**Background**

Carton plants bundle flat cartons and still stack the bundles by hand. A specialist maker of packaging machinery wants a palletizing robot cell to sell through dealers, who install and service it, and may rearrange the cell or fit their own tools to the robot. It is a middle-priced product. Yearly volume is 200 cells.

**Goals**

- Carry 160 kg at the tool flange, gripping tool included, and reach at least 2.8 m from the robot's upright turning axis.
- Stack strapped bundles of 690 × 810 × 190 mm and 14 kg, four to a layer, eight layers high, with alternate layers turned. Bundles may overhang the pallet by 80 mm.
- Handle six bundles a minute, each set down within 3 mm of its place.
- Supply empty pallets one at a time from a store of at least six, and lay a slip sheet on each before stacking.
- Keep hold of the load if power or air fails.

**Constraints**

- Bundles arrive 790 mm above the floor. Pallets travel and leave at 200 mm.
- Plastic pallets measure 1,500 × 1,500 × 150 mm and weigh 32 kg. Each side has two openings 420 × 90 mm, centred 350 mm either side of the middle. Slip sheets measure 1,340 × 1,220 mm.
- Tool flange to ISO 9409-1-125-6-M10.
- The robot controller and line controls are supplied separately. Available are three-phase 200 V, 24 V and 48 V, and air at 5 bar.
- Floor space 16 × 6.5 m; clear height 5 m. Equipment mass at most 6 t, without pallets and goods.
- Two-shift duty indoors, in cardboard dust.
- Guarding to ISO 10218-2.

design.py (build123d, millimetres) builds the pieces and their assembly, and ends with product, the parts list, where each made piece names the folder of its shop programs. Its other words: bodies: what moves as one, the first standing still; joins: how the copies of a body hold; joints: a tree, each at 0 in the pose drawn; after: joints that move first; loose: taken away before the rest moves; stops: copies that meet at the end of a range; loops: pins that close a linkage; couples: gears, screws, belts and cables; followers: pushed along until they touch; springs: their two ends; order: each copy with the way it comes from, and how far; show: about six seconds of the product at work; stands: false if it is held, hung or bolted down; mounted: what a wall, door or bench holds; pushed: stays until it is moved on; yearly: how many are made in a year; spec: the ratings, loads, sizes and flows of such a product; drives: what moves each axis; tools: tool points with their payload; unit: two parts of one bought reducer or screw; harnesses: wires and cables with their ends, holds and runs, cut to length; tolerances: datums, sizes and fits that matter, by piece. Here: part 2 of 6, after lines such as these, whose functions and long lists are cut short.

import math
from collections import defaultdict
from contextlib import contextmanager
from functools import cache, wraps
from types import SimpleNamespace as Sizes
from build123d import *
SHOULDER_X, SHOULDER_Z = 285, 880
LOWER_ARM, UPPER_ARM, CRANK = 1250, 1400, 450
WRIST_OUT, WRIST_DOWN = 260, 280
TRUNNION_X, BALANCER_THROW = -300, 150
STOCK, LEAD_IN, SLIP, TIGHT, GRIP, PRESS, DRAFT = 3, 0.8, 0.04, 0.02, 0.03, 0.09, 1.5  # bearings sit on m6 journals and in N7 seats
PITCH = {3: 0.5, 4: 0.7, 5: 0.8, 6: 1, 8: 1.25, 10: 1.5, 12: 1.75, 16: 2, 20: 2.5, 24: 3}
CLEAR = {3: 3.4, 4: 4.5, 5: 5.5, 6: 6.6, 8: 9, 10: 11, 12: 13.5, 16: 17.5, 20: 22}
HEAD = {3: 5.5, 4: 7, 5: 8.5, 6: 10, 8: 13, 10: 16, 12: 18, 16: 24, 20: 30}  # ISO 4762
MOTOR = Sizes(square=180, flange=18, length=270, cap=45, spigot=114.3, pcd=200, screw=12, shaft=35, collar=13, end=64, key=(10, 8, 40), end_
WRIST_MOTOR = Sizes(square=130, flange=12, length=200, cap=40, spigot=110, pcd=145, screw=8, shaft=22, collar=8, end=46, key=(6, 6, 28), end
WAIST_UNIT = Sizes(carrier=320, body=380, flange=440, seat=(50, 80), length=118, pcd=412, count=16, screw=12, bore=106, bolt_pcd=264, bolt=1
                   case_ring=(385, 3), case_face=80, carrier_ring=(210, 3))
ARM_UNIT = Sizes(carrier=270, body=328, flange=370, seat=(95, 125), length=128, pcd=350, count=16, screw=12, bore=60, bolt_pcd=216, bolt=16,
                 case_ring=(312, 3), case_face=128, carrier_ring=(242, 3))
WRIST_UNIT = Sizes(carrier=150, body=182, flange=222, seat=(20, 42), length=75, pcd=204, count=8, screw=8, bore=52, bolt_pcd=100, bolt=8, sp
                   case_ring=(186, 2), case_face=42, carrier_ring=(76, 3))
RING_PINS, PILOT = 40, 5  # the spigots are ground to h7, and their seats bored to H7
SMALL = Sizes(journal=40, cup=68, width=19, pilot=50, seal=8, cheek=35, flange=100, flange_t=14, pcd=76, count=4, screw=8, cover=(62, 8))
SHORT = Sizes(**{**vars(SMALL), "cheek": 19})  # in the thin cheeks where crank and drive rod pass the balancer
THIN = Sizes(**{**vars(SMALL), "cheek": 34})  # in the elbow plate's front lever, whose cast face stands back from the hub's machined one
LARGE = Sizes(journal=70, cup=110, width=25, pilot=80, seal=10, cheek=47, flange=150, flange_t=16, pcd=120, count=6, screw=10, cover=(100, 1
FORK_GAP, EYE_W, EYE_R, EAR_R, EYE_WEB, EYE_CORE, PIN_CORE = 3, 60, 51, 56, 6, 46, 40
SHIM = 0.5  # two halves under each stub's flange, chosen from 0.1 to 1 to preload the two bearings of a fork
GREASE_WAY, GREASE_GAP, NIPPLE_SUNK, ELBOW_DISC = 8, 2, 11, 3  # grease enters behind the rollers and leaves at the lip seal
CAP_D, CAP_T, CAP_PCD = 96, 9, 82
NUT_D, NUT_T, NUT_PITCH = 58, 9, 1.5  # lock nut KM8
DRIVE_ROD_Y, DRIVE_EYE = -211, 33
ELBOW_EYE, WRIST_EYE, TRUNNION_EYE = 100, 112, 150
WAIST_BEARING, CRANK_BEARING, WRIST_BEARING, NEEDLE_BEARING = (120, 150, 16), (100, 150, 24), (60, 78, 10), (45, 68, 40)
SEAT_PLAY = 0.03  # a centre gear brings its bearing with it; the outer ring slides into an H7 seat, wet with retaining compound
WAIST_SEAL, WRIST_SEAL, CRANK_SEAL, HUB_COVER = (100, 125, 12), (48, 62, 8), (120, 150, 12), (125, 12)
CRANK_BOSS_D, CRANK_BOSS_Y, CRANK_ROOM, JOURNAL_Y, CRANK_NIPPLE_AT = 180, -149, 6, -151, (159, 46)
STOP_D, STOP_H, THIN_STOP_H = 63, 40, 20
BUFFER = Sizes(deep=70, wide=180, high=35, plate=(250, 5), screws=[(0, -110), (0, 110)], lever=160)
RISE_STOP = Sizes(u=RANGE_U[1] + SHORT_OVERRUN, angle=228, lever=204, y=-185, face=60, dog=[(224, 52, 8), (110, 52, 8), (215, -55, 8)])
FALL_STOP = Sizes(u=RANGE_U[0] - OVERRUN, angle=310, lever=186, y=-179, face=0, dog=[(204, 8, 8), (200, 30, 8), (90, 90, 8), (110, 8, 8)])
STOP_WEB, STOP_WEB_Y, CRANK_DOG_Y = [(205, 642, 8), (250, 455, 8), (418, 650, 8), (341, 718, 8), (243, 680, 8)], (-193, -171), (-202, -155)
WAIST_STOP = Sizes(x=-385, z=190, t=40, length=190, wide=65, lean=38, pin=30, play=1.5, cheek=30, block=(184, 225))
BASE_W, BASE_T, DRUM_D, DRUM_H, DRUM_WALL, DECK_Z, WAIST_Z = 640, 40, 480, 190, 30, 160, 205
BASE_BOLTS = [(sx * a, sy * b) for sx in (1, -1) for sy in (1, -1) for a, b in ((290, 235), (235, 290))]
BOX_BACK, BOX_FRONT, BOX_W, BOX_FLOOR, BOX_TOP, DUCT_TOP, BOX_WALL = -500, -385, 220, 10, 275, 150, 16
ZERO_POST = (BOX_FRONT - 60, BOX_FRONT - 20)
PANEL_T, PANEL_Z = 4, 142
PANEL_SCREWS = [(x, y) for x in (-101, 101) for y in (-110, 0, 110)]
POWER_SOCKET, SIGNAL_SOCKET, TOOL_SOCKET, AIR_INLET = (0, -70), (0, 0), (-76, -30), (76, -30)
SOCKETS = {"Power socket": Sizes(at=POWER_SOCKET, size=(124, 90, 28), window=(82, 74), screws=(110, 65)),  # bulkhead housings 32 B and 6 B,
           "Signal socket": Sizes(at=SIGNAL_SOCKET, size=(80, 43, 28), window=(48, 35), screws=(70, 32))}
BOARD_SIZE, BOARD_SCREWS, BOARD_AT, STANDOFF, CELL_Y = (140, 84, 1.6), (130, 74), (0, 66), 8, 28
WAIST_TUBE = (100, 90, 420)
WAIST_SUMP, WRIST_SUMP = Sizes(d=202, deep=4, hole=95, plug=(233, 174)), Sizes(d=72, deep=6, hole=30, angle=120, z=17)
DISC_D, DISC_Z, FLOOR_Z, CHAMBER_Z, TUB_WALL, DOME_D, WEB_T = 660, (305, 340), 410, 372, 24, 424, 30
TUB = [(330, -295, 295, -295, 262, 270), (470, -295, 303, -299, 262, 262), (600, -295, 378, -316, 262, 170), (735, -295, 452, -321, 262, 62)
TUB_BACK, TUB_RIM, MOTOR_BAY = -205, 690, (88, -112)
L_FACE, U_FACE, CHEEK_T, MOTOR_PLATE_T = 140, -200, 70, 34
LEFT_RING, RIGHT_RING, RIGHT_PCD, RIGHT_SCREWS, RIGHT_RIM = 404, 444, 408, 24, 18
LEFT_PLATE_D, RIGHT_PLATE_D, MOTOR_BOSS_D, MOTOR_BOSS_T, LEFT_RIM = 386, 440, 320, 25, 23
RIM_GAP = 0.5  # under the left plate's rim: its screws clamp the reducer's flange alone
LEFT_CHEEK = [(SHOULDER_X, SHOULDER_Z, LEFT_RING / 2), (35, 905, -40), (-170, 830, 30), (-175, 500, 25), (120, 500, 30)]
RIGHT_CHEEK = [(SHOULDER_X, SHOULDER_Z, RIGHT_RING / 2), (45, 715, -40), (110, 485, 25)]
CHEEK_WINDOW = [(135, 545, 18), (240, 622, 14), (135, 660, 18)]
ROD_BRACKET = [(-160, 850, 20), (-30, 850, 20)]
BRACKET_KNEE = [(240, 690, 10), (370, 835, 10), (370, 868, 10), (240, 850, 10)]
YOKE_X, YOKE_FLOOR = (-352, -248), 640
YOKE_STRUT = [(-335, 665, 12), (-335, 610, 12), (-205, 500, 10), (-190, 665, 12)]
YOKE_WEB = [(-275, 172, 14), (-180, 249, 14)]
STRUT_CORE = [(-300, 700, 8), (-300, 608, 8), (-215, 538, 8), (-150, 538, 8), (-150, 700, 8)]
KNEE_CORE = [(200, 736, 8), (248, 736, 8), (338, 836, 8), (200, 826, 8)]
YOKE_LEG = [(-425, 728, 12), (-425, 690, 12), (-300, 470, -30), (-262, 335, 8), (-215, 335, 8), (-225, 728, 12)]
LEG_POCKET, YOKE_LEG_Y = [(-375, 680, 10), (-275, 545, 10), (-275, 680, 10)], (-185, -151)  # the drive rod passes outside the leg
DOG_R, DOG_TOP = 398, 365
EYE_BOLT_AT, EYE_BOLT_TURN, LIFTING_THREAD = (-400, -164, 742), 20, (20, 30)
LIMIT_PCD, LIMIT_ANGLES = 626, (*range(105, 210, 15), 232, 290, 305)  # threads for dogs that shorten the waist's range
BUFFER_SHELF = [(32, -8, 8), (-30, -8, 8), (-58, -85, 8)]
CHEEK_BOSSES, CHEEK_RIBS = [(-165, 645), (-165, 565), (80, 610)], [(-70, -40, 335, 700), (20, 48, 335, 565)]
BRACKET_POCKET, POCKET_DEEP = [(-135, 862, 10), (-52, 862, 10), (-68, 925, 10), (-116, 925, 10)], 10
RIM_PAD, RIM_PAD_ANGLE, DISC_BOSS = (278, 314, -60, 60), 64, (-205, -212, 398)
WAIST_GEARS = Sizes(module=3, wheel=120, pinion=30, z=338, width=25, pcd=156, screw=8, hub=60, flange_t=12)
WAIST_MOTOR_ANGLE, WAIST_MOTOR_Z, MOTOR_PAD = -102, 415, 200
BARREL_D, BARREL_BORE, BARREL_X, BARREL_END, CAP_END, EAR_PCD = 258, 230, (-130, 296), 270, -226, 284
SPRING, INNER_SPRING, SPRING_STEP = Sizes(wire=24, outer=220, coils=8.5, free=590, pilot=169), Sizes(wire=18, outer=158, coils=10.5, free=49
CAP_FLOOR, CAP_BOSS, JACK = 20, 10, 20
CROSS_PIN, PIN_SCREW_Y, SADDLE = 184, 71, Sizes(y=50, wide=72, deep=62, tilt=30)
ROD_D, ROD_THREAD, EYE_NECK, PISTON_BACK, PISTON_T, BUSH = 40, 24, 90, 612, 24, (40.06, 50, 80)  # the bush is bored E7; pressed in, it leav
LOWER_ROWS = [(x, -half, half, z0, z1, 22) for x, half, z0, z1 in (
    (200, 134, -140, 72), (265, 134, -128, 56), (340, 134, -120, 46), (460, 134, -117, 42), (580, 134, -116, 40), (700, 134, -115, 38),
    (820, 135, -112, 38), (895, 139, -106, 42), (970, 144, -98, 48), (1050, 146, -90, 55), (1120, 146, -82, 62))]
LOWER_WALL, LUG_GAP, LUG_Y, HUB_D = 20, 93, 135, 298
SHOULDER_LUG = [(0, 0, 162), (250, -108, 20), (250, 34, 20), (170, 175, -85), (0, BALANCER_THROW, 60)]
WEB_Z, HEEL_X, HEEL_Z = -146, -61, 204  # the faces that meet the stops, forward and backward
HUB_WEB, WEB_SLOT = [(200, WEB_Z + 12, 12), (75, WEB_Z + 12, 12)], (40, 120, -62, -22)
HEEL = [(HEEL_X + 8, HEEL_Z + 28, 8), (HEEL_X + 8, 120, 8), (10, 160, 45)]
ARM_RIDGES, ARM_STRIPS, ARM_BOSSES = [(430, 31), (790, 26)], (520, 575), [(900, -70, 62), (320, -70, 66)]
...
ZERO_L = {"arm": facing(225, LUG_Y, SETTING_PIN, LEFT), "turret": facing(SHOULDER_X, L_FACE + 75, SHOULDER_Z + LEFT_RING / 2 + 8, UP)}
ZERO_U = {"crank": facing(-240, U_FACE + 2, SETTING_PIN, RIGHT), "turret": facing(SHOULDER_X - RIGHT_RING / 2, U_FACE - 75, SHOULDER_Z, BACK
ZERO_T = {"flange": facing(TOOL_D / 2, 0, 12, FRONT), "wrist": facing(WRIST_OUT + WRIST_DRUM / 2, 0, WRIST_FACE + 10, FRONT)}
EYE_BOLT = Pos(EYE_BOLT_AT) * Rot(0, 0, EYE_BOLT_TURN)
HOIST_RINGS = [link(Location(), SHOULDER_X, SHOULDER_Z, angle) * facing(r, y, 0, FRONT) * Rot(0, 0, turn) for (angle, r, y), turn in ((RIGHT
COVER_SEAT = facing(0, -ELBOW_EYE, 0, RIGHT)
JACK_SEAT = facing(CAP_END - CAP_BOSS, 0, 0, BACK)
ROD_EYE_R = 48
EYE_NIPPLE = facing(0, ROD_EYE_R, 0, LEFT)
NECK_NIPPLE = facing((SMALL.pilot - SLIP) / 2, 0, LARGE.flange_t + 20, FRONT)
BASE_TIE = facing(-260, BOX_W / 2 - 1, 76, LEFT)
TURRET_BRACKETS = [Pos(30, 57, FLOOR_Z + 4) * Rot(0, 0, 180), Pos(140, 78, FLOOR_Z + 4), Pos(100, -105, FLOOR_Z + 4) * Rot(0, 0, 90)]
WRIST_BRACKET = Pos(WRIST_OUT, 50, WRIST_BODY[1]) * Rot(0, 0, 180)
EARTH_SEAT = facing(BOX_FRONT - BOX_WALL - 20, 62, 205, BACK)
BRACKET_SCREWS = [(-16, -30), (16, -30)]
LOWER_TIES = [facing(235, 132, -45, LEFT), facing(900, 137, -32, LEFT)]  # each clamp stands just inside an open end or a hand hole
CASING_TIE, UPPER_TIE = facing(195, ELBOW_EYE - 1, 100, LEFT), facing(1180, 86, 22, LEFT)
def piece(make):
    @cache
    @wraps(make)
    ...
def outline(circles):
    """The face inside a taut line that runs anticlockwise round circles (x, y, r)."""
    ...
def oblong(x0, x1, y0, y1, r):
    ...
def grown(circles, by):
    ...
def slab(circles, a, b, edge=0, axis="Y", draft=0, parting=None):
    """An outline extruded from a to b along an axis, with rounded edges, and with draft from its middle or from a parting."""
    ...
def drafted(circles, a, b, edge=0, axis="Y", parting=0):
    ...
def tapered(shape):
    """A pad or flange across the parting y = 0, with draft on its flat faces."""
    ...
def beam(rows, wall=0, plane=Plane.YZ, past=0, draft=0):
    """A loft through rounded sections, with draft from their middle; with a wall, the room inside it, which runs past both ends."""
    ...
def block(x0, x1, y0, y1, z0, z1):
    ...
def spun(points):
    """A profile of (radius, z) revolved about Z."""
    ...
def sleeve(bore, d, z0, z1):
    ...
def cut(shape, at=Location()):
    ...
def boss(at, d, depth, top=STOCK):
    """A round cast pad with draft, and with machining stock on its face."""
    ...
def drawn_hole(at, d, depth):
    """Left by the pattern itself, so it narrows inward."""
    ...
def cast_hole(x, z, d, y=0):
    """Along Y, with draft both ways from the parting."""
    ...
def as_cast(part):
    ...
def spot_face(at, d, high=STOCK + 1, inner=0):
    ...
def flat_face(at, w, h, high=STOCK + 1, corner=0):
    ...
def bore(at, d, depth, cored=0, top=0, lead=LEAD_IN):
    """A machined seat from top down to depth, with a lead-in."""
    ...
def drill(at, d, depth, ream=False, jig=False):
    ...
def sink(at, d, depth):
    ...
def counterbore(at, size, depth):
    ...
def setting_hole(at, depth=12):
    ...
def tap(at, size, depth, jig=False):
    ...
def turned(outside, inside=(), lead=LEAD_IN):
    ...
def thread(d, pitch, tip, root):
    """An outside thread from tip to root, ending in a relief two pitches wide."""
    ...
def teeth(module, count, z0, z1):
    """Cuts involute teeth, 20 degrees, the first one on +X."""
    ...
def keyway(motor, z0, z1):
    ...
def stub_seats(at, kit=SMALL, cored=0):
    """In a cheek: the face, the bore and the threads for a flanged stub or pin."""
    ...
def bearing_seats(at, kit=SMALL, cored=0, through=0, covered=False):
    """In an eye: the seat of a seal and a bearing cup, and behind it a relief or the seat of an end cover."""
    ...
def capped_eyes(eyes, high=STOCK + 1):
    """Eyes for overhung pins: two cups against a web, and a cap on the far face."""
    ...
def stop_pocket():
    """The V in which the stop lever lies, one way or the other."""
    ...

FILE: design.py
@piece
def make_base():
    edge, stop = BASE_W / 2, WAIST_STOP
    side = [(edge - 25, 25 - edge, 25), (edge - 20, -205, 20), (edge + 35, -130, -60), (edge - 30, -45, 25), (edge - 30, 45, 25), (edge + 35, 130, -60), (edge - 20, 205, 20)]
    plan = [(*tuple(Vector(x, y).rotate(Axis.Z, a))[:2], r) for a in (0, 90, 180, 270) for x, y, r in side]
    box = [(BOX_BACK + 1, BOX_TOP - 4, 4), (BOX_BACK + 1, BOX_FLOOR + 4, 4), (-190, BOX_FLOOR + 10, 10), (-190, DUCT_TOP - 10, 10), (BOX_FRONT + 20, DUCT_TOP + 20, -20), (BOX_FRONT - 20, BOX_TOP - 20, 20)]
    duct = [(BOX_BACK - 20, BOX_TOP - BOX_WALL - 8, 8), (BOX_BACK - 20, BOX_FLOOR + BOX_WALL + 8, 8), (-150, BOX_FLOOR + BOX_WALL + 8, 8), (-150, DUCT_TOP - BOX_WALL - 8, 8),
            (BOX_FRONT + 20, DUCT_TOP + 20, -20 - BOX_WALL), (BOX_FRONT - BOX_WALL - 8, BOX_TOP - BOX_WALL - 8, 8)]
    top, bolts = WAIST_SEAT * Pos(0, 0, PILOT), spots(Pos(0, 0, BASE_T - 2), BASE_BOLTS)
    room = slab([(0, 0, DRUM_D / 2 - DRUM_WALL)], -30, DECK_Z, 15, "Z")
    with BuildPart() as part:
        add(drafted(plan, -STOCK, BASE_T, 3, "Z", BASE_T / 2))
        add(drafted([(0, 0, DRUM_D / 2 + 2)], BASE_T - 10, DRUM_H, (0, 12), "Z"))
        add(spun([(0, BASE_T - 1), (DRUM_D / 2 + 16, BASE_T - 1), (DRUM_D / 2 - 1, BASE_T + 16), (0, BASE_T + 16)]))
        add(slab(box, -BOX_W / 2, BOX_W / 2, 3))
        add(drafted(oblong(*ZERO_POST, -35, 35, 8), BOX_TOP - 8, DISC_Z[1], 4, "Z"))  # post of the zero mark
        add(spun([(edge - 48, BASE_T - 1), (edge - 30, BASE_T - 1), (edge - 34, BASE_T + 5), (edge - 44, BASE_T + 5)]))  # bead round the drum
        add(slab(oblong(stop.x - 10, stop.x + STOP_GAP + stop.cheek, -stop.block[0] / 2, stop.block[0] / 2, 8), DUCT_TOP - 8, stop.block[1], 3, "Z"))
        cut(stop_pocket(), WAIST_STOP_SEAT)
        boss(top, WAIST_UNIT.carrier + 40, 30)
        cut(room)
        cut(slab(duct, BOX_WALL - BOX_W / 2, BOX_W / 2 - BOX_WALL, 6))
        cut(sleeve(0, WAIST_TUBE[1], 0, 300))
        boss(EARTH_SEAT, 16, 22, 0)
        boss(STOP_PIN_SEAT, 2 * stop.pin + 10, stop.cheek - 10, 0)
        as_cast(part)
        flat_face(facing(0, 0, 0, DOWN), BASE_W + 10, BASE_W + 10)
        spot_face(top, WAIST_UNIT.carrier + 44, inner=WAIST_TUBE[1])
        bore(top, WAIST_UNIT.carrier, PILOT, WAIST_TUBE[1])
        bore(top, WAIST_SUMP.d, PILOT + WAIST_SUMP.deep, WAIST_TUBE[1], PILOT, 0)
        bore(top, WAIST_TUBE[0], 52, WAIST_TUBE[1], top=PILOT + WAIST_SUMP.deep)
        drill(Pos(0, WAIST_SUMP.hole, WAIST_Z - WAIST_SUMP.deep), 10, WAIST_Z - WAIST_SUMP.deep - WAIST_SUMP.plug[1])
        drill(carrier_bolts(WAIST_SEAT, WAIST_UNIT), CLEAR[16], 48)
        spot_face([a * FLIP for a in carrier_bolts(Pos(0, 0, DECK_Z + 1), WAIST_UNIT)], 26, 2)
        spot_face(facing(0, 0, DECK_Z + 1, DOWN), WAIST_TUBE[0] + 20, 2, WAIST_TUBE[1])
        spot_face(bolts, 40)
        drill(bolts, CLEAR[20], BASE_T)
        flat_face(PANEL_SEAT, BOX_W + 10, BOX_TOP + 10)
        tap(spots(PANEL_SEAT, PANEL_SCREWS), 5, 12)
        spot_face(BASE_TIE, 22, 2)
        tap(BASE_TIE, 10, BOX_WALL + 3)
        tap(EARTH_SEAT, 6, 12, jig=True)
        drill(STOP_PIN_SEAT, stop.pin, 2 * stop.cheek + STOP_GAP + 1, ream=True, jig=True)
        spot_face(WAIST_DRAIN, 28, 8)
        drill(WAIST_DRAIN, 14, WAIST_SUMP.plug[0] - WAIST_SUMP.hole + 2, jig=True)
        tap(WAIST_DRAIN, 16, 16, jig=True)
        setting_hole(ZERO_S["base"], 41)
    return part.part


@piece
def make_turret():
    unit, ear = WAIST_UNIT, TRUNNION_EYE + FORK_GAP
    under = facing(0, 0, WAIST_Z + unit.seat[1], DOWN)
    ceiling = CHAMBER_Z - under.position.Z
    cheeks = lifted(ARM_SEATS, ARM_UNIT.seat[1])
    left, right = (c.position.Y for c in cheeks)
    pin, motor = TURRET_PIN.position, WAIST_MOTOR_SEAT.position
    mounts = [facing(x, left + 12, z, LEFT) for x, z in CHEEK_BOSSES]
    cradle = lambda wall, x0, x1, edge=0: slab(oblong(-ear - wall, ear + wall, YOKE_FLOOR - wall, 1200, 140 + wall), x0, x1, edge, "X")
    within = beam(TUB, TUB_WALL / 2, Plane.XY)
    with BuildPart() as tub:
        add(beam(TUB, plane=Plane.XY))
        cut(beam(TUB, TUB_WALL, Plane.XY, 1))
        cut(block(-500, TUB_BACK, -500, 500, 0, 900))
        cut(block(-500, 600, right + CHEEK_T - 5, left - CHEEK_T + 5, TUB_RIM, 900))
        cut(block(-500, MOTOR_BAY[0], -500, MOTOR_BAY[1], FLOOR_Z - 12, 900))
    with BuildPart() as part:
        add(slab([(0, 0, DISC_D / 2)], *DISC_Z, 8, "Z"))
        add(slab(oblong(275, DOG_R, -35, 35, 8), DISC_Z[0] + 6, DOG_TOP, 5, "Z"))  # dog that meets the stop lever
        boss(under, unit.flange + 14, 30)
        add(tub.part)
        add(slab([(0, 0, DOME_D / 2)], DISC_Z[0] + 2, FLOOR_Z, 22, "Z"))
        add(slab(oblong(MOTOR_BAY[1] - 45, 205, DISC_Z[1] - 15, TUB_RIM - 5, 12), TUB_BACK - 4, TUB_BACK + TUB_WALL, 5, "X"))  # back wall
        for cheek, y, s in ((LEFT_CHEEK, left, -1), (RIGHT_CHEEK, right, 1)):  # a web on the outside, full thickness round the reducer and along the top
            pocket = slab(oblong(-250, 500, 400, SHOULDER_Z - 45, 10), y + s * WEB_T, y + s * 100, 6) - slab([(SHOULDER_X, SHOULDER_Z, cheek[0][2] + 2)], y, y + s * 110)
            add(slab(cheek, y + s, y + s * CHEEK_T, 10) - pocket)
        boss(cheeks[0], LEFT_RING - 10, 20)
        boss(cheeks[1], RIGHT_RING - 6, 20)
        add(slab(grown(CHEEK_WINDOW, 20), right - 5, right + 20, 5))  # frame of the right window
        add([slab(oblong(*rib, 8), left - 25, left + 8, 6) for rib in CHEEK_RIBS])
        add(Rot(0, 0, RIM_PAD_ANGLE) * slab(oblong(*RIM_PAD, 8), DISC_Z[1] - 10, DISC_Z[1] + 5, 3, "Z"))
        boss(Pos(DISC_BOSS), 44, DISC_BOSS[2] - DISC_Z[1] + 10, 0)
        boss(ZERO_L["turret"], 26, 16, 0)
        boss(mounts, 44, 20, 0)
        # bracket of the rear levelling rod
        add(slab([(pin.X, pin.Z, EAR_R), *ROD_BRACKET], pin.Y - SMALL.cheek, pin.Y - 1, 6))
        add(slab(BRACKET_KNEE, ROD_BRACKET[0][0] - 10, ROD_BRACKET[1][0] + 10, 6, "X"))
        cut(slab(KNEE_CORE, ROD_BRACKET[0][0] + 10, ROD_BRACKET[1][0] - 10, 6, "X"))
        cut(slab(BRACKET_POCKET, pin.Y - POCKET_DEEP, pin.Y + 20, 5))
        # yoke of the balancer
        add(cradle(33, *YOKE_X, 8) - block(-500, 0, -300, 300, SHOULDER_Z - 20, 1300))
        add(slab(YOKE_STRUT, -ear + 20, ear - 20, 6))
        cut(slab(STRUT_CORE, -ear + 42, ear - 42, 6) - cradle(28, YOKE_X[0], 0))
        cut(cradle(1, YOKE_X[0] - 20, TUB_BACK + 40))
        for s in (1, -1):
            add(slab([(TRUNNION_X, SHOULDER_Z, EAR_R), (TRUNNION_X, SHOULDER_Z - 70, EAR_R - 1)], s * ear, s * (ear + SMALL.cheek - 1), 6))
        add(slab(YOKE_WEB, TUB_RIM, SHOULDER_Z - 60, 6, "Z"))
        add(slab(YOKE_LEG, *YOKE_LEG_Y, 6))
        cut(slab(LEG_POCKET, -ear - 60, -ear - 22, 6))
        boss(fork(TRUNNIONS) + [TURRET_PIN], SMALL.flange + 4, 10)
        # pads, windows and cored holes
        add(slab(oblong(motor.X - MOTOR_PAD / 2, motor.X + MOTOR_PAD / 2, motor.Y - MOTOR_PAD / 2 - STOCK, motor.Y + MOTOR_PAD / 2, 30), DISC_Z[0] + 12, motor.Z - 2, 0, "Z"))
        add(WAIST_MOTOR_SEAT * slab(oblong(*[3 - MOTOR.square / 2, MOTOR.square / 2 - 3] * 2, 12), -10, STOCK, 0, "Z"))
        boss(WAIST_PLUGS, 30, 10, 0)
        boss([a * Pos(0, -26) for a in TURRET_BRACKETS], 72, 30, 0)
        add(BUFFER_SEAT * slab(BUFFER_SHELF, -BUFFER.plate[0] / 2 - 6, BUFFER.plate[0] / 2 + 6, 6))
        add([(a * sleeve(0, STOP_D + 1, -220, 0)) & within for a in STOP_SEATS])
        add(slab(STOP_WEB, *STOP_WEB_Y, 5) & within)
        boss([RISE_SEAT, FALL_SEAT], STOP_D + 2, 20, 0)
        boss([EYE_BOLT, *HOIST_RINGS], 48, 40, 0)
        for y0, y1 in ((150, 300), (-350, -200)):
            cut(slab(CHEEK_WINDOW, y0, y1))
        cut(slab(oblong(-60, 150, FLOOR_Z + 8, FLOOR_Z + 72, 12), TUB_BACK - 20, TUB_BACK + 40, 0, "X"))
        cut(sleeve(0, ARM_UNIT.body - 2 * STOCK, -CHEEK_T - 5, 10), cheeks)
        cut(sleeve(0, ARM_UNIT.flange - 2 * STOCK, ARM_UNIT.seat[0] - ARM_UNIT.seat[1] + STOCK, 10), cheeks)
        cut(sleeve(0, unit.body - 2 * STOCK, -ceiling, 10), under)
        cut(sleeve(0, WAIST_TUBE[0] + 10, 300, 450))
        cut(slab(oblong(motor.X - 76, motor.X + 76, motor.Y - 76, motor.Y + 76, 40), WAIST_GEARS.z - 8, motor.Z - 32, 6, "Z"))  # room for the pinion
        cut(sleeve(0, MOTOR.spigot - 2 * STOCK, -40, 10), WAIST_MOTOR_SEAT)
        as_cast(part)
        # waist reducer, bearing of the centre gear, seal
        spot_face(under, unit.flange + 18, inner=unit.body - 2 * STOCK)
        bore(under, unit.body, unit.length - unit.seat[1] + 2, unit.body - 2 * STOCK)
        tap(ring(under, unit.pcd, unit.count), unit.screw, 25)
        bore(lifted(under, -ceiling), WAIST_BEARING[1] + SEAT_PLAY, WAIST_BEARING[2], WAIST_TUBE[0] + 10)
        bore(lifted(under, -ceiling), WAIST_BEARING[1] - 10, WAIST_BEARING[2] + 2, WAIST_TUBE[0] + 10, WAIST_BEARING[2], 0)
        bore(lifted(under, -ceiling), WAIST_SEAL[1], WAIST_BEARING[2] + 2 + WAIST_SEAL[2], WAIST_TUBE[0] + 10, WAIST_BEARING[2] + 2)
        # shoulder reducers
        for cheek, d, gap in zip(cheeks, (LEFT_RING - 6, RIGHT_RING - 2), (RIM_GAP, 0)):
            spot_face(lifted(cheek, -gap), d, inner=ARM_UNIT.flange - 2 * STOCK)
        ledge = ARM_UNIT.seat[1] - ARM_UNIT.seat[0]
        bore(cheeks, ARM_UNIT.flange + 1, ledge, ARM_UNIT.body - 2 * STOCK)
        bore(cheeks, ARM_UNIT.body, CHEEK_T + 1, ARM_UNIT.body - 2 * STOCK, ledge)
        tap(ring(lifted(cheeks, -ledge), ARM_UNIT.pcd, ARM_UNIT.count), ARM_UNIT.screw, 26)
        tap(ring(cheeks[1], RIGHT_PCD, RIGHT_SCREWS), 10, 22)
        stub_seats(fork(TRUNNIONS, SHORT), SHORT)
        stub_seats(TURRET_PIN)
        # waist motor, shroud, grease plugs, stop pads, cable brackets, lifting eyes
        flat_face(WAIST_MOTOR_SEAT, MOTOR.square - 2, MOTOR.square - 2)
        bore(WAIST_MOTOR_SEAT, MOTOR.spigot, 33, MOTOR.spigot - 2 * STOCK)
        tap(ring(WAIST_MOTOR_SEAT, MOTOR.pcd, 4), MOTOR.screw, 24)
        flat_face(SHROUD_SEAT * Pos(0, (DISC_Z[0] + WAIST_MOTOR_Z) / 2), MOTOR_PAD + 80, 140, 12)
        tap(spots(SHROUD_SEAT, SHROUD_SCREWS), 6, 13)
        tap(WAIST_PLUGS, 10, FLOOR_Z - CHAMBER_Z + 8, jig=True)
        tap([*STOP_SEATS, RISE_SEAT, FALL_SEAT], 10, 20, jig=True)
        tap(spots(BUFFER_SEAT, BUFFER.screws), 8, 18, jig=True)
        tap(spots(TURRET_BRACKETS, BRACKET_SCREWS), 6, 13, jig=True)
        tap([EYE_BOLT, *HOIST_RINGS], LIFTING_THREAD[0], LIFTING_THREAD[1] + 4, jig=True)
        tap(Pos(DISC_BOSS), 16, 29, jig=True)
        tap(mounts + [Pos(*polar(LIMIT_PCD / 2, a), DISC_Z[1]) for a in LIMIT_ANGLES], 12, 20, jig=True)
        setting_hole([zero["turret"] for zero in (ZERO_S, ZERO_L, ZERO_U)], 8)
    return part.part


def motor_plate_hollow(parting):
    r, recess = MOTOR.spigot / 2 - STOCK, ARM_UNIT.body / 2 - 12
    cut(spun([(0, -10), (recess + 4, -10), (recess, 4), (r + 0.5, 4), (r, parting), (r + 1.2, 44), (0, 44)]))


def motor_plate_seats(top, d):
    spot_face(top, 1.5 * MOTOR.square, inner=MOTOR.spigot - 2 * STOCK)
    spot_face(FLIP, d + 6, inner=ARM_UNIT.body - 24)
    bore(FLIP, ARM_UNIT.body, ARM_UNIT.length - ARM_UNIT.seat[1] + 0.1, ARM_UNIT.body - 24)
    bore(top, MOTOR.spigot, MOTOR_PLATE_T - 3, MOTOR.spigot - 2 * STOCK)
    tap(ring(top, MOTOR.pcd, 4), MOTOR.screw, 20, jig=True)  # blind, as the grease lies behind
    spot_face(PLATE_PLUGS, 24, 2)
    tap(PLATE_PLUGS, 10, MOTOR_BOSS_T, jig=True)


def motor_boss(rim):
    add(spun([(0, rim - 1), (MOTOR_BOSS_D / 2 + 3, rim - 1), (MOTOR_BOSS_D / 2 - 3, MOTOR_BOSS_T), (0, MOTOR_BOSS_T)]))
    with BuildSketch(Plane.XY.offset(MOTOR_BOSS_T)) as pad:
        RectangleRounded(MOTOR.square, MOTOR.square, 16)
    extrude(pad.sketch, MOTOR_PLATE_T + STOCK - MOTOR_BOSS_T, taper=2 * DRAFT)


@piece
def make_left_motor_plate():
    top = Pos(0, 0, MOTOR_PLATE_T)
    with BuildPart() as part:
        add(slab([(0, 0, LEFT_PLATE_D / 2)], -STOCK, LEFT_RIM, 3, "Z", DRAFT))
        motor_boss(LEFT_RIM)
        motor_plate_hollow((LEFT_RIM - STOCK) / 2)
        as_cast(part)
        motor_plate_seats(top, LEFT_PLATE_D)
        counterbore(ring(Pos(0, 0, MOTOR_BOSS_T), ARM_UNIT.pcd, ARM_UNIT.count), ARM_UNIT.screw, MOTOR_BOSS_T)
    return part.part


@piece
def make_right_motor_plate():
    top = Pos(0, 0, MOTOR_PLATE_T)
    with BuildPart() as part:
        add(slab([(0, 0, RIGHT_PLATE_D / 2)], -STOCK, RIGHT_RIM, 3, "Z", DRAFT))
        motor_boss(RIGHT_RIM)
        add(spun([(MOTOR_BOSS_D / 2 + r, z) for r, z in ((-10, RIGHT_RIM - 1), (14, RIGHT_RIM - 1), (9, MOTOR_PLATE_T - 1), (-5, MOTOR_PLATE_T - 1))]))  # raised ring
        add(drafted(oblong(-22, 22, MOTOR_BOSS_D / 2 - 9, MOTOR_BOSS_D / 2 + 26, 5), RIGHT_RIM - 1, MOTOR_PLATE_T + 2, (0, 2), "Z"))  # lug over the upper grease plug
        motor_plate_hollow((RIGHT_RIM - STOCK) / 2)
        as_cast(part)
        motor_plate_seats(top, RIGHT_PLATE_D)
        bore(ring(FLIP, ARM_UNIT.pcd, ARM_UNIT.count), HEAD[ARM_UNIT.screw] + 2, ARM_UNIT.screw + 1, lead=0)  # room for the heads of the reducer's screws
        counterbore(ring(Pos(0, 0, RIGHT_RIM), RIGHT_PCD, RIGHT_SCREWS), 10, RIGHT_RIM)
    return part.part


@piece
def make_lower_arm():
    hub, lug, pin_d = facing(0, L_FACE + PILOT, 0, LEFT), CRANK_BOSS, NEEDLE_BEARING[0]
    elbow, inner = fork(both(LOWER_ARM, 0, ELBOW_EYE), LARGE), ELBOW_EYE + FORK_GAP
    room = beam(LOWER_ROWS, LOWER_WALL, past=1, draft=DRAFT)
    with BuildPart() as part:
        add(beam(LOWER_ROWS, draft=DRAFT))
        add(tapered(slab(oblong(*BACK_PAD, 20), *BACK_PAD_Z, 5, "Z")))  # pads on the back
        add([slab([(x, y, 28)], z - 32, z, 5, "Z") for x, y, z in ARM_BOSSES])
        for x, z in ARM_RIDGES:
            add(drafted([(x, z, 20)], -112, 112, 5))
        for x in ARM_STRIPS:
            add(drafted(oblong(x - 14, x + 14, -85, 10, 6), LUG_Y - 8, LUG_Y + 5, 3))
        cut(room)
        for s in (1, -1):
            add(drafted(SHOULDER_LUG, s * LUG_GAP, s * LUG_Y, 10))
            add(drafted(HEEL, s * (LUG_GAP + 1), s * (LUG_Y - 1), 3))
            add(BALANCER_PIN * drafted(oblong(-SADDLE.wide / 2, SADDLE.wide / 2, -SADDLE.deep, 0, 6), s * SADDLE.y, s * (LUG_GAP + 4), 3, "Z", s * LUG_Y))
            add(drafted(ELBOW_LUG, s * inner, s * (inner + LARGE.cheek - 1), 10))
        cut(slab(oblong(930, 1300, 1 - inner, inner - 1, 40), -130, -30, 0, "Z"))  # the upper arm folds in here
        add(slab(HUB_WEB, -LUG_GAP - 12, LUG_GAP + 12) - slab(oblong(*WEB_SLOT, 18), WEB_Z - 5, WEB_Z + 30, 0, "Z"))
        add(FOLD_DOG * drafted(oblong(0, 42, -38, 38, 6), -81, 0, 3))  # dog in the crank's way
        boss(FOLD_SEATS[1], STOP_D + 1, 26, 0)
        boss(hub, HUB_D, 20)
        boss(lug, CRANK_BOSS_D, 20)
        boss(elbow, LARGE.flange + 4, 12)
        drawn_hole(elbow, LARGE.pilot - 2 * STOCK, LARGE.cheek + 1)
        drawn_hole([hub, lug], 120, 75)
        as_cast(part)
        spot_face(hub, HUB_D + 4, inner=120)
        bore(hub, ARM_UNIT.carrier, PILOT, 120)
        tap(carrier_bolts(lifted(hub, -PILOT), ARM_UNIT), ARM_UNIT.bolt, 34)
        bore(hub, HUB_COVER[0], PILOT + HUB_COVER[1] + 1, 120, PILOT)  # end cover of the grease room
        spot_face(lug, CRANK_BOSS_D + 4, inner=120)
        bore(lug, CRANK_BEARING[1] - GRIP, CRANK_FLOOR, 120)
        bore(lug, CRANK_BEARING[1] - 10, CRANK_FLOOR + CRANK_ROOM, 120, CRANK_FLOOR, 0)
        bore(lug, HUB_COVER[0], CRANK_FLOOR + CRANK_ROOM + HUB_COVER[1], 120, CRANK_FLOOR + CRANK_ROOM)
        drill(CRANK_NIPPLE, 8.5, CRANK_NIPPLE_AT[0] - CRANK_BEARING[1] / 2 + 8, jig=True)
        tap(CRANK_NIPPLE, 10, 10, jig=True)
        for face in (facing(0, hub.position.Y, BALANCER_THROW, LEFT), facing(0, -LUG_Y, BALANCER_THROW, RIGHT)):  # the saddles are bored through the lugs
            bore(face, pin_d, abs(face.position.Y) - SADDLE.y + 1, lead=0)
        tap([BALANCER_PIN * a for a in lifted(PIN_SCREWS, 1 - pin_d)], 12, 23, jig=True)
        stub_seats(elbow, LARGE, LARGE.pilot - 2 * STOCK)
        spot_face(LOWER_TIES, 22, 6)
        tap(LOWER_TIES[0], 10, LUG_Y - LUG_GAP)
        tap(LOWER_TIES[1], 10, 22)
        tap(FOLD_SEATS, 10, 20, jig=True)
        tap([facing(x, LUG_Y + 5, z, LEFT) for x in ARM_STRIPS for z in (-68, -8)], 8, 14)
        tap([Pos(at) for at in ARM_BOSSES], 16, 24, jig=True)  # for the eyes by which the bare casting is lifted
        setting_hole(ZERO_L["arm"])
    return part.part

@piece
def make_crank():
    hub, inner, outer = facing(0, U_FACE - PILOT, 0, RIGHT), ROD_FORK[0].position.Y, ROD_FORK[1].position.Y
    y0, y1, z0, z1 = WEIGHT_FLANGE
    pad = facing(WEIGHT_X, (y0 + y1) / 2, (z0 + z1) / 2, BACK)
    with BuildPart() as part:
        add(drafted(CRANK_ARM, U_FACE + 2, inner - 13, 10, parting=CRANK_PARTING))
        add(drafted([(0, 0, HUB_D / 2)], hub.position.Y - STOCK, hub.position.Y + 40, parting=CRANK_PARTING))
        add(drafted(CRANK_FORK, outer + 1, inner - 1, 8, parting=CRANK_PARTING))
        add(drafted(CRANK_RIB, inner - 20, inner - 5, (0, 4), parting=CRANK_PARTING))
        for stop in (RISE_STOP, FALL_STOP):
            add(link(Location(), 0, 0, stop.angle - stop.u) * drafted(stop.dog, *CRANK_DOG_Y, 3, parting=CRANK_PARTING))
        add(drafted([(-CRANK, 0, EAR_R - 6), (WEIGHT_X + 16, 6, 10), (WEIGHT_X + 16, z0 + 16, 10), (-440, -125, -70)], outer + 2, outer + 32, 5))
        add(slab(oblong(*WEIGHT_FLANGE, 20), WEIGHT_X - STOCK, WEIGHT_X + 28, 3, "X"))
        add(slab([(-490, outer + 12, 8), (WEIGHT_X + 16, outer + 12, 8), (WEIGHT_X + 22, y0 + 25, 8)], -76, -52, 5, "Z"))  # rib behind the flange
        cut(slab(CRANK_SLOT, DRIVE_ROD_Y - DRIVE_EYE - FORK_GAP, DRIVE_ROD_Y + DRIVE_EYE + FORK_GAP))
        boss(ROD_FORK, SMALL.flange + 4, 10)
        boss(JOURNAL_SEAT, CRANK_SEAL[0] + 2, 20)
        cut(slab(FORK_CORE, DRIVE_ROD_Y - DRIVE_EYE, DRIVE_ROD_Y + DRIVE_EYE, 6))
        cast_hole(0, 0, 74, CRANK_PARTING)
        as_cast(part)
        spot_face(hub, HUB_D + 4, inner=74)
        bore(hub, ARM_UNIT.carrier, PILOT, 74)
        tap(carrier_bolts(lifted(hub, -PILOT), ARM_UNIT), ARM_UNIT.bolt, 34)
        spot_face(JOURNAL_SEAT, CRANK_SEAL[0] + 6, inner=74)
        bore(JOURNAL_SEAT, 80, 42, 74)
        for at, kit in CRANK_STUBS:
            stub_seats(at, kit)
        flat_face(pad, y1 - y0 + 10, z1 - z0 + 10)
        drill([facing(WEIGHT_X, y, z, BACK) for y, z in WEIGHT_BOLTS], CLEAR[12], 29)
        setting_hole(ZERO_U["crank"])
    return part.part


def weight_slab(z0, z1, edges, screws_z):
    with BuildPart() as part:
        add(drafted(WEIGHT_PLAN, z0, z1, edges, "Z"))
        as_cast(part)
        flat_face(facing(WEIGHT_X, -405, (z0 + z1) / 2, FRONT), 330, WEIGHT_T + 16, 2 * STOCK)
        spot_face(Pos(*WEIGHT_SPRUE, z1), 44, 2 * STOCK + 1)
        tap([facing(WEIGHT_X, y, screws_z, FRONT) for y in WEIGHT_YS], 12, 25)
    return part.part


@piece
def make_counterweight():
    return weight_slab(-WEIGHT_T / 2, WEIGHT_T / 2, 0, 0)


@piece
def make_counterweight_top():
    return weight_slab(0, WEIGHT_T, (0, 22), WEIGHT_EDGE)


@piece
def make_counterweight_bottom():
    return weight_slab(-WEIGHT_T, 0, (22, 0), -WEIGHT_EDGE)


@piece
def make_drive_rod():
    with BuildPart() as part:
        add(slab(DRIVE_ROD, -DRIVE_ROD_T / 2, DRIVE_ROD_T / 2, 8, draft=DRAFT))
        for end in (0, LOWER_ARM):
            add(slab([(end, 0, EYE_R)], -DRIVE_EYE - STOCK, DRIVE_EYE + STOCK, 3, draft=DRAFT))
            cast_hole(end, 0, EYE_CORE)
        cast_hole(*DRIVE_ROD_HOLE)
        as_cast(part)
        bearing_seats(both(0, 0, DRIVE_EYE) + both(LOWER_ARM, 0, DRIVE_EYE), SMALL, EYE_CORE, DRIVE_EYE + 1)
    return part.part


def joint_flange(x0, x1):
    w, h = JOINT_SIZE
    add(tapered(slab(oblong(-w / 2, w / 2, JOINT_Z - h / 2, JOINT_Z + h / 2, 14), x0, x1, 3, "X")))


@piece
def make_elbow_casing():
    eyes, (w, h) = both(0, 0, ELBOW_EYE), JOINT_SIZE
    room = slab(CASING_ROOM, -CASING_GAP, CASING_GAP, 10)
    with BuildPart() as part:
        add(drafted(grown(CASING, 1.5), 2 - ELBOW_EYE, ELBOW_EYE - 2, 12))
        joint_flange(JOINT_X - 32, JOINT_X + 5.5)
        for s, face in ((-1, ELBOW_EYE + STOCK), (1, ELBOW_EYE + 1)):
            add(drafted(CASING_PAD, s * (ELBOW_EYE - 10), s * face, 2))
        add(beam(TAIL_ROWS))
        boss(TAIL_ANVIL, STOP_D - 3, 36, 0)
        add(slab(TAIL_FORK, ROD_FORK[1].position.Y + 1, ROD_FORK[0].position.Y - 1, 8))
        cut(slab(TAIL_SLOT, DRIVE_ROD_Y - DRIVE_EYE - FORK_GAP, DRIVE_ROD_Y + DRIVE_EYE + FORK_GAP))
        cut(room)
        cut(slab(CASING_ROOF, 24 - ELBOW_EYE, ELBOW_EYE - 24, 10))
        cut(beam(TAIL_ROWS, TAIL_WALL))
        cut(slab(TAIL_PRINT, DRIVE_ROD_Y - DRIVE_EYE, DRIVE_ROD_Y + DRIVE_EYE, 6))
        boss(eyes, LARGE.flange - 6, 12)
        boss(ROD_FORK, SMALL.flange + 4, 10)
        drawn_hole(eyes, LARGE.cover[0] - 2 * STOCK, ELBOW_EYE - CASING_GAP + 1)
        cut(drafted(grown(CASING_PAD, -16), -ELBOW_EYE - 10, -CASING_GAP + 5, parting=-ELBOW_EYE - 10))  # hand hole
        as_cast(part)
        bearing_seats(eyes, LARGE, LARGE.cover[0] - 2 * STOCK, covered=True)
        flat_face(COVER_SEAT * Pos(187, 94), 166, 112)
        tap(spots(COVER_SEAT, COVER_SCREWS), 5, 11)
        spot_face(CASING_TIE, 22, 3)
        tap(CASING_TIE, 10, 27)
        stub_seats(ROD_FORK)
        flat_face(facing(JOINT_X, 0, JOINT_Z, FRONT), w + 10, h + 10, 2 * STOCK)
        tap([facing(JOINT_X, y, z, FRONT) for y, z in JOINT_BOLTS], 12, 27)
        drill([facing(JOINT_X, y, JOINT_Z, FRONT) for y in JOINT_PIN_YS], JOINT_PIN[0], 13, ream=True)
    return part.part


@piece
def make_upper_arm():
    eyes, (w, h) = both(UPPER_ARM, 0, WRIST_EYE), JOINT_SIZE
    room = beam(UPPER_ROWS, UPPER_WALL, past=22, draft=DRAFT)
    with BuildPart() as part:
        add(beam(UPPER_ROWS, draft=DRAFT))
        joint_flange(JOINT_X - 5.5, JOINT_X + JOINT_T + 5.5)
        cut(room)
        cut(slab(TIP_HOLE, -70, 0, 0, "Z"))  # hand hole
        for s in (1, -1):
            add(drafted(TIP_LUG, s * TIP_GAP, s * (WRIST_EYE - 2), 8))
        boss(eyes, SMALL.flange - 6, 10)
        drawn_hole(eyes, EYE_CORE, WRIST_EYE - TIP_GAP + 1)
        as_cast(part)
        bearing_seats(eyes, SMALL, EYE_CORE, covered=True)
        spot_face(UPPER_TIE, 30, 8)
        tap(UPPER_TIE, 10, 17)
        flat_face(both(JOINT_X + JOINT_T + 13, JOINT_Z, 70), 26, h + 30, w / 2 - 69)  # seats of the washers, behind the flange
        flat_face(facing(JOINT_X, 0, JOINT_Z, BACK), w + 10, h + 10, 2 * STOCK)
        drill([facing(JOINT_X, y, z, BACK) for y, z in JOINT_BOLTS], CLEAR[12], JOINT_T + 1)
        drill([facing(JOINT_X, y, JOINT_Z, BACK) for y in JOINT_PIN_YS], JOINT_PIN[0], 13, ream=True)
    return part.part


@piece
def make_elbow_plate():
    rear, front = (p.position.Y for p in PLATE_PINS)
    with BuildPart() as part:
        add(drafted([(0, 0, 92), (FRONT_X, FRONT_Z, EAR_R - 2), (20, 110, 40)], front - THIN.cheek, front - 1, (6, 1), parting=PLATE_PARTING))
        add(drafted([(0, 0, 80), (REAR_X, REAR_Z, EAR_R - 2)], rear + 1, rear + SMALL.cheek, (1, 6), parting=PLATE_PARTING))
        boss(PLATE_PINS, SMALL.flange + 4, 10)
        cut(drafted([(0, 0, 80)], PLATE_Y - 1, PLATE_Y + 24, (0, 8)))
        boss(PLATE_HUB, SMALL.flange - 6, 30)
        cast_hole(0, 0, EYE_CORE, PLATE_PARTING)
        for pin in PLATE_PINS:
            cast_hole(pin.position.X, pin.position.Z, PIN_CORE, PLATE_PARTING)
        as_cast(part)
        capped_eyes([PLATE_HUB], 10)
        for pin, kit in zip(PLATE_PINS, (SMALL, THIN)):
            stub_seats(pin, kit, PIN_CORE)
    return part.part


def rod_eyes(length):
    """A levelling rod's two pins come from opposite sides."""
    return [both(0, 0, EYE_W / 2)[0], both(length, 0, EYE_W / 2)[1]]


def levelling_rod(length, high, wide, collar, under=(), over=()):
    with BuildPart() as part:
        add(slab([(0, 0, high / 2), *under, (length, 0, high / 2), *over], -wide / 2, wide / 2, 12, draft=DRAFT))
        add(slab(oblong(0, collar, -high / 2 - 7, high / 2 + 7, 14), -wide / 2 - 2, wide / 2 + 2, 10, draft=DRAFT))
        for end in (0, length):
            add(slab([(end, 0, EYE_R)], -EYE_W / 2 - STOCK, EYE_W / 2 + STOCK, 3, draft=DRAFT))
            cast_hole(end, 0, EYE_CORE)
        as_cast(part)
        capped_eyes(rod_eyes(length))
    return part.part


@piece
def make_rear_rod():
    (start, crown, end), r, edge = REAR_ARCH.x, REAR_ARCH.r, REAR_SHANK[0] / 2
    under = [(start, r - edge, r), (crown, REAR_ARCH.under - r, -r), (end, r - edge, r)]
    over = [(end, edge + r, -r), (crown, REAR_ARCH.over - r, r), (start, edge + r, -r)]
    return levelling_rod(LOWER_ARM, *REAR_SHANK, 130, under, over)


@piece
def make_front_rod():
    return levelling_rod(UPPER_ARM, *FRONT_SHANK, 290)


@piece
def make_wrist_housing():
    unit, ears, inner = WRIST_UNIT, fork(both(0, 0, WRIST_EYE)), WRIST_EYE + FORK_GAP
    under, motor, half = WRIST_SEAT * FLIP, WRIST_MOTOR_SEAT.position, WRIST_MOTOR.square / 2 + 5
    ceiling = lifted(under, WRIST_FACE - WRIST_CHAMBER)
    with BuildPart() as part:
        add(slab(oblong(WRIST_OUT - 126, WRIST_OUT + 126, -inner - 30, inner + 30, 55), *WRIST_BODY, 8, "Z"))
        add(slab([(WRIST_OUT, 0, WRIST_DRUM / 2)], WRIST_FACE - STOCK, WRIST_BODY[0] + 20, 3, "Z"))
        add(slab(oblong(motor.X - half, motor.X + half, motor.Y - half, motor.Y + half, 16), WRIST_BODY[0] + 6, motor.Z + STOCK, 3, "Z"))
        add(drafted(WRIST_EAR, 1 - inner - SMALL.cheek, -inner, 6))
        add(drafted([*WRIST_LEVER, (FRONT_X, FRONT_Z, EAR_R), *LEVER_BACK], inner, inner + SMALL.cheek - 1, 6))
        cut(slab([(130, -40, 25), (335, -70, 25), (385, 245, 20), (175, 100, 25)], inner - 20, inner + 16, 8))  # pocket in the lever
        add(slab([(inner + 10, 40, 8), (40, WRIST_BODY[1] - 10, 8), (inner + 10, WRIST_BODY[1] - 10, 8)], WRIST_OUT + 104, WRIST_OUT + 122, 4, "X"))  # rib
        boss(ears, SMALL.flange + 4, 10)
        boss(WRIST_PIN, SMALL.flange + 4, 10)
        add(drafted(oblong(*VALVE_PAD, 6), inner + SMALL.cheek - 6, inner + SMALL.cheek + 2, 2))  # pad for the user's valves
        add(slab(oblong(WRIST_OUT - 45, WRIST_OUT + 45, -170, -130, 6), motor.Y - half - 4, motor.Y - half + 4, 2))
        cut(sleeve(0, 162, WRIST_FACE - WRIST_CHAMBER, 10), under)
        cut(sleeve(0, unit.flange - 4, STOCK - unit.seat[1], 10), under)
        cut(sleeve(0, WRIST_TUBE[0] + 6, -160, 0), under)
        cut(slab(oblong(WRIST_OUT - 108, WRIST_OUT + 108, -inner - 12, inner + 12, 37), WRIST_BODY[0] + 18, WRIST_CHAMBER - 1, 6, "Z"))
        cut(sleeve(0, WRIST_MOTOR.spigot - 2 * STOCK, WRIST_GEARS.z - WRIST_MOTOR_Z - 8, 10), WRIST_MOTOR_SEAT)
        as_cast(part)
        spot_face(under, WRIST_DRUM + 4, inner=unit.flange - 4)
        bore(under, unit.flange + 2, unit.seat[1], 162)
        bore(under, unit.body, unit.length + 2, 162, unit.seat[1])
        tap(ring(lifted(under, -unit.seat[1]), unit.pcd, unit.count), unit.screw, 20)
        bore(ceiling, WRIST_BEARING[1] + SEAT_PLAY, WRIST_BEARING[2], WRIST_TUBE[0] + 6)
        bore(ceiling, WRIST_BEARING[1] - 6, WRIST_BEARING[2] + 2, WRIST_TUBE[0] + 6, WRIST_BEARING[2], 0)
        bore(ceiling, WRIST_SEAL[1], WRIST_BEARING[2] + 2 + WRIST_SEAL[2], WRIST_TUBE[0] + 6, WRIST_BEARING[2] + 2)
        spot_face(WRIST_MOTOR_SEAT, 190, inner=WRIST_MOTOR.spigot - 2 * STOCK)
        bore(WRIST_MOTOR_SEAT, WRIST_MOTOR.spigot, 8, WRIST_MOTOR.spigot - 2 * STOCK)
        tap(ring(WRIST_MOTOR_SEAT, WRIST_MOTOR.pcd, 4), WRIST_MOTOR.screw, 20)
        tap(WRIST_PLUGS, 10, WRIST_BODY[1] - WRIST_CHAMBER + 4, jig=True)
        tap(spots(WRIST_BRACKET, BRACKET_SCREWS), 6, 13, jig=True)
        stub_seats(ears + [WRIST_PIN])
        setting_hole(ZERO_T["wrist"], 11)
    return part.part


def barrel_ear(angle):
    return [(*polar(BARREL_D / 2 - 18, angle), 22), (*polar(EAR_PCD / 2, angle), 14)]


@piece
def make_balancer_housing():
    eyes = both(0, 0, TRUNNION_EYE)
    room = slab([(0, 0, BARREL_BORE / 2)], BARREL_X[0] - 30, BARREL_END, 5, "X") - slab([(0, 0, 40)], BUSH_SEAT.position.X - BUSH[2] - 4, BARREL_END + 10, 5, "X")
    for k, spring in enumerate((SPRING, INNER_SPRING), 1):
        room -= slab([(0, 0, spring.pilot / 2)], BARREL_END - k * SPRING_STEP, BARREL_END + 10, 3, "X")
    ears = slab([*barrel_ear(45), (0, 104, 14), *barrel_ear(135)[::-1]], BARREL_X[0] - STOCK, BARREL_X[0] + 40, 0, "X") & drafted(oblong(-200, BARREL_X[0] + 39, 0, 200, 10), -200, 200)
    with BuildPart() as part:
        add(slab([(0, 0, BARREL_D / 2)], BARREL_X[0] - STOCK, BARREL_X[1] + 1, (0, 20), "X"))
        add(drafted(oblong(-200, BARREL_X[1], -200, 200, 10), -200, 200), mode=Mode.INTERSECT)
        add([ears, FLIP * ears])
        add(drafted([(0, 8, 57), (-92, 0, 25), (0, -8, 57), (92, 0, 25)], 15 - TRUNNION_EYE, TRUNNION_EYE - 15, 6))  # oval pads
        add(drafted(oblong(130, 240, -BARREL_D / 2 - 4, BARREL_D / 2 + 4, 4), -24, 24, 2))  # pads for the warning plates
        boss(eyes, SMALL.flange - 4, 20)
        cut(room)
        cut(sleeve(0, PIN_CORE, -100, 0), BUSH_SEAT)
        as_cast(part)
        spot_face(BARREL_MOUTH, EAR_PCD + 34, inner=BARREL_BORE)
        tap(ring(BARREL_MOUTH, EAR_PCD, 4), 10, 22)
        bearing_seats(eyes)
        bore(lifted(BUSH_SEAT, -14), BUSH[1] - TIGHT, BUSH[2] - 14, PIN_CORE)
        bore(lifted(BUSH_SEAT, -14), ROD_D + 4, BUSH[2] - 9, PIN_CORE, top=BUSH[2] - 14, lead=0)
    return part.part


@piece
def make_balancer_cap():
    """While the balancer is fitted or taken off, a jack screw M20 stands in place of the plug and holds the rod against the springs."""
    mouth = BARREL_MOUTH * FLIP
    room = drafted([(0, 0, BARREL_BORE / 2 + 3)], CAP_END + CAP_FLOOR, BARREL_X[0], (8, 0), "X")
    with BuildPart() as part:
        add(drafted([(0, 0, BARREL_D / 2)], CAP_END, BARREL_X[0], (24, 0), "X"))
        add([drafted(barrel_ear(a), BARREL_X[0] - 18, BARREL_X[0], (3, 0), "X") for a in (45, 135, 225, 315)])
        add(drafted([(*polar(38, a), 16) for a in (0, 120, 240)], CAP_END - 4, CAP_END + 5, 2, "X"))  # three-cornered pad
        add(drafted(oblong(-24, 24, BARREL_D / 2 - 9, BARREL_D / 2 + 3, 4), CAP_END + 34, BARREL_X[0], (1, 0), "X"))  # pad for a warning plate
        boss(JACK_SEAT, 44, CAP_BOSS, 0)
        cut(room)
        as_cast(part)
        drill(ring(mouth, EAR_PCD, 4), CLEAR[10], 22)
        tap(JACK_SEAT, JACK, CAP_FLOOR + CAP_BOSS + 5, jig=True)
    return part.part



def stub_steps(kit, journal, shim=SHIM):
    neck = -(shim + kit.cheek + FORK_GAP + kit.seal)
    return [(kit.journal + TIGHT, neck - journal, neck), (kit.pilot - SLIP, neck, 0), (kit.flange, 0, kit.flange_t)]


def flange_holes(kit):
    counterbore(ring(Pos(0, 0, kit.flange_t), kit.pcd, kit.count), kit.screw, kit.flange_t)
    tap(ring(Pos(0, 0, kit.flange_t), kit.pcd, 2, 0), kit.screw, kit.flange_t + 3)  # jacking threads


def nipple_seat(kit):
    return Pos(0, 0, kit.flange_t - NIPPLE_SUNK)


def grease_way(kit, top):
    """From a stub's tip along its axis."""
    tip = stub_steps(kit, kit.width - 1)[0][1]
    drill(facing(0, 0, tip, DOWN), GREASE_WAY + 2 * (kit is LARGE), top - tip, jig=True)


def stub(kit, disc=0):
    """It may have a raised disc inside its ring of screws."""
    with BuildPart() as part:
        turned(stub_steps(kit, kit.width - 1) + [(kit.pcd - 2 * kit.screw - 4, kit.flange_t, kit.flange_t + disc)] * bool(disc))
        flange_holes(kit)
        sink(Pos(0, 0, kit.flange_t + disc), 18, NIPPLE_SUNK + disc)
        tap(nipple_seat(kit), 6, 8)
        grease_way(kit, kit.flange_t - NIPPLE_SUNK - 11)
    return part.part


def half_shim(kit):
    """The jacking screws pass between the two halves."""
    with BuildPart() as part:
        with BuildSketch():
            Circle(kit.flange / 2)
            Circle(kit.pilot / 2 + 0.5, mode=Mode.SUBTRACT)
            with PolarLocations(kit.pcd / 2, kit.count, 180 / kit.count):
                Circle(CLEAR[kit.screw] / 2, mode=Mode.SUBTRACT)
            with Locations((0, CLEAR[kit.screw] / 2)):
                Rectangle(kit.flange, kit.flange, align=(Align.CENTER, Align.MIN), mode=Mode.INTERSECT)
        extrude(amount=SHIM)
    return part.part


PIN_JOURNAL, PIN_THREAD = 2 * SMALL.width + EYE_WEB - 4, NUT_T + 5


@piece
def make_stub_shaft():
    return stub(SMALL)


@piece
def make_short_stub():
    return stub(SHORT)


@piece
def make_stub_shim():
    return half_shim(SMALL)


@piece
def make_elbow_shim():
    return half_shim(LARGE)


@piece
def make_link_pin():
    steps = stub_steps(SMALL, PIN_JOURNAL, shim=0)
    root = steps[0][1]
    with BuildPart() as part:
        turned([(SMALL.journal, root - PIN_THREAD, root), *steps])
        thread(SMALL.journal, NUT_PITCH, root - PIN_THREAD, root)
        flange_holes(SMALL)
    return part.part


@piece
def make_elbow_stub():
    return stub(LARGE, ELBOW_DISC)


@piece
def make_plate_stub():
    """The left elbow stub runs on outward and carries the elbow plate."""
    neck = PLATE_Y + SMALL.seal - (ELBOW_EYE + FORK_GAP + LARGE.cheek)
    root = neck + PIN_JOURNAL
    with BuildPart() as part:
        turned([*stub_steps(LARGE, LARGE.width - 1), (SMALL.pilot - SLIP, LARGE.flange_t, neck), (SMALL.journal + TIGHT, neck, root), (SMALL.journal, root, root + PIN_THREAD)])
        thread(SMALL.journal, NUT_PITCH, root + PIN_THREAD, root)
        flange_holes(LARGE)
        grease_way(LARGE, NECK_NIPPLE.position.Z + 2)
        drill(NECK_NIPPLE, 5, SMALL.pilot / 2, jig=True)
        tap(NECK_NIPPLE, 6, 8, jig=True)
    return part.part


@piece
def make_balancer_pin():
    d, seat, tip = NEEDLE_BEARING[0], NEEDLE_BEARING[2] / 2, CROSS_PIN / 2
    with BuildPart() as part:
        turned([(d - SLIP, -tip, -seat), (d + TIGHT / 2, -seat, seat), (d - SLIP, seat, tip)])
        counterbore(PIN_SCREWS, 12, d)
    return part.part


@piece
def make_crank_journal():
    collar = CRANK_BOSS_Y + CRANK_SEAL[2] - JOURNAL_Y  # the lip seal runs on it
    with BuildPart() as part:
        turned([(80 + PRESS, -40, 0), (CRANK_SEAL[0] - SLIP, 0, collar), (CRANK_BEARING[0] + TIGHT, collar, collar + CRANK_BEARING[2] - 1)])
    return part.part


@piece
def make_bearing_cap():
    with BuildPart() as part:
        turned([(SMALL.cup - 3 * SLIP, -4, 0), (CAP_D, 0, CAP_T)])
        bore(facing(0, 0, -4, DOWN), NUT_D + 3, 8, lead=0)
        counterbore(ring(Pos(0, 0, CAP_T), CAP_PCD, 4), 5, CAP_T)
        tap(Pos(0, 0, CAP_T), 6, 7)
    return part.part


@piece
def make_waist_tube():
    (d, inside, top), sump = WAIST_TUBE, WAIST_Z - WAIST_SUMP.deep
    with BuildPart() as part:
        turned([(d + 10, DECK_Z - 5, DECK_Z + 1), (d + PRESS, DECK_Z + 1, sump), (d - SLIP, sump, top)], [(inside, DECK_Z - 5, top)], 1.5)
    return part.part


@piece
def make_wrist_tube():
    (d, inside, length), sump = WRIST_TUBE, -WRIST_SUMP.deep
    with BuildPart() as part:
        turned([(d + 2 * GRIP, -18, sump), (d + 3, sump, sump + 3), (d - SLIP, sump + 3, length)], [(inside, -18, length)], 0.5)
    return part.part


@piece
def make_tool_flange():
    face, top = facing(0, 0, 0, DOWN), WRIST_DOWN + WRIST_FACE
    with BuildPart() as part:
        turned([(TOOL_RIM[0], 0, TOOL_RIM[1]), (TOOL_D, TOOL_RIM[1], top + PILOT)], [(TOOL_RECESS, 0, 6), (WRIST_TUBE[0], 6, top - WRIST_SUMP.deep), (WRIST_SUMP.d, top - WRIST_SUMP.deep, top), (WRIST_UNIT.carrier, top, top + PILOT)])
        counterbore(carrier_bolts(face, WRIST_UNIT), WRIST_UNIT.bolt, top)
        tap(ring(face, TOOL_PCD, 6), 10, 17)
        drill(face * Pos(TOOL_PCD / 2, 0), TOOL_DOWEL, 13, ream=True)
        setting_hole(ZERO_T["flange"])
        drill(WRIST_DRAIN, 8.5, TOOL_D / 2 - WRIST_SUMP.hole, jig=True)
        tap(WRIST_DRAIN, 10, 13, jig=True)
    return part.part


def pinion(gears, motor, length):
    """Its z is 0 at the lower end of the teeth; a washer and a screw draw it against the motor shaft's collar."""
    tip, seat = gears.module * (gears.pinion + 2), length - (motor.end - motor.collar) - 1
    with BuildPart() as part:
        turned([(tip, 0, gears.width + 2), (gears.hub, gears.width + 2, length)], [(motor.shaft + 13, 0, seat), (motor.shaft, seat, length)], 0.5)
        keyway(motor, seat, length)
        teeth(gears.module, gears.pinion, 0, gears.width + 2)
    return part.part


@piece
def make_waist_pinion():
    return pinion(WAIST_GEARS, MOTOR, WAIST_MOTOR_Z - MOTOR.collar - WAIST_GEARS.z)


@piece
def make_wrist_pinion():
    return pinion(WRIST_GEARS, WRIST_MOTOR, WRIST_MOTOR_Z - WRIST_MOTOR.collar - WRIST_GEARS.z)


@piece
def make_waist_gear():
    gears, top = WAIST_GEARS, Pos(0, 0, WAIST_GEARS.width)
    with BuildPart() as part:
        with BuildSketch():
            Circle(gears.module * (gears.wheel + 2) / 2)
        extrude(amount=gears.width)
        bore(top, WAIST_BEARING[0], gears.width + 0.5, WAIST_BEARING[0] - 2 * STOCK)
        counterbore(ring(top, gears.pcd, 6), gears.screw, gears.width - 1)
        teeth(gears.module, gears.wheel, 0, gears.width)
    return part.part


@piece
def make_wrist_gear():
    gears = WRIST_GEARS
    with BuildPart() as part:
        turned([(gears.module * (gears.wheel + 2), 0, gears.width)], [(WRIST_BEARING[0], 0, gears.width)], 0.5)
        counterbore(ring(Pos(0, 0, gears.width), gears.pcd, 6), gears.screw, gears.width)
        teeth(gears.module, gears.wheel, 0, gears.width)
    return part.part


@piece
def make_balancer_rod():
    """Its z runs back from the eye's centre."""
    end, tip, screwed = PISTON_BACK - 2 * SPRING_STEP, PISTON_BACK + PISTON_T, 32
    with BuildPart() as part:
        turned([(ROD_THREAD, EYE_NECK - screwed, EYE_NECK), (ROD_D - SLIP, EYE_NECK, end), (ROD_THREAD, end, tip)], lead=2)
        thread(ROD_THREAD, PITCH[ROD_THREAD], EYE_NECK - screwed, EYE_NECK)
        thread(ROD_THREAD, PITCH[ROD_THREAD], tip, end)
    return part.part


@piece
def make_spring_plate():
    with BuildPart() as part:
        turned([(INNER_SPRING.pilot, -2 * SPRING_STEP, -SPRING_STEP), (SPRING.pilot, -SPRING_STEP, 0), (SPRING.outer + 2, 0, PISTON_T)])
        tap(Pos(0, 0, PISTON_T), ROD_THREAD, PISTON_T + 2 * SPRING_STEP + 6, jig=True)
        drill(ring(Pos(0, 0, PISTON_T), 80, 2), 14, PISTON_T + 2 * SPRING_STEP + 1)  # for a pin spanner, and to let the air through
    return part.part


@piece
def make_rod_eye():
    """Its M6 seat and the pin's k5 journal take 0.02 of the needle bearing's play of 0.045 to 0.07."""
    half = NEEDLE_BEARING[2] / 2
    with BuildPart() as part:
        with BuildSketch(Plane.XY.offset(-half)):
            add(outline([(0, 0, ROD_EYE_R), (6 - EYE_NECK, 20, 6), (6 - EYE_NECK, -20, 6)]))
        extrude(amount=2 * half)
        bore(Pos(0, 0, half), NEEDLE_BEARING[1] - TIGHT, 2 * half + 0.5)
        tap(EYE_NIPPLE, 6, 11, jig=True)
        tap(facing(-EYE_NECK, 0, 0, BACK), ROD_THREAD, 37, jig=True)
    return part.part


# ======== Sheet metal and board ========

@piece
def make_connector_panel():
    with BuildPart() as part:
        with BuildSketch():
            RectangleRounded(BOX_W, BOX_TOP - BOX_FLOOR - 2, 6)
            with Locations(*PANEL_SCREWS):
                Circle(CLEAR[5] / 2, mode=Mode.SUBTRACT)
            for socket in SOCKETS.values():
                with Locations(socket.at):
                    RectangleRounded(*socket.window, 2, mode=Mode.SUBTRACT)
            with Locations(TOOL_SOCKET, AIR_INLET):
                Circle(6.2, mode=Mode.SUBTRACT)
            with Locations(BOARD_AT), GridLocations(*BOARD_SCREWS, 2, 2):
                Circle(2.1, mode=Mode.SUBTRACT)
        extrude(amount=PANEL_T)
        for socket in SOCKETS.values():
            tap(corners(Pos(*socket.at, PANEL_T), *socket.screws), 4, PANEL_T + 2, jig=True)
    return part.part


@piece
def make_battery_board():
    with BuildPart() as part:
        with BuildSketch():
            Rectangle(*BOARD_SIZE[:2])
            with GridLocations(*BOARD_SCREWS, 2, 2):
                Circle(1.6, mode=Mode.SUBTRACT)
            with Locations((23.25, -CELL_Y - 6), (-23.25, 6 - CELL_Y)):  # AA cell holder
                Circle(1.3, mode=Mode.SUBTRACT)
        extrude(amount=BOARD_SIZE[2])
    return part.part
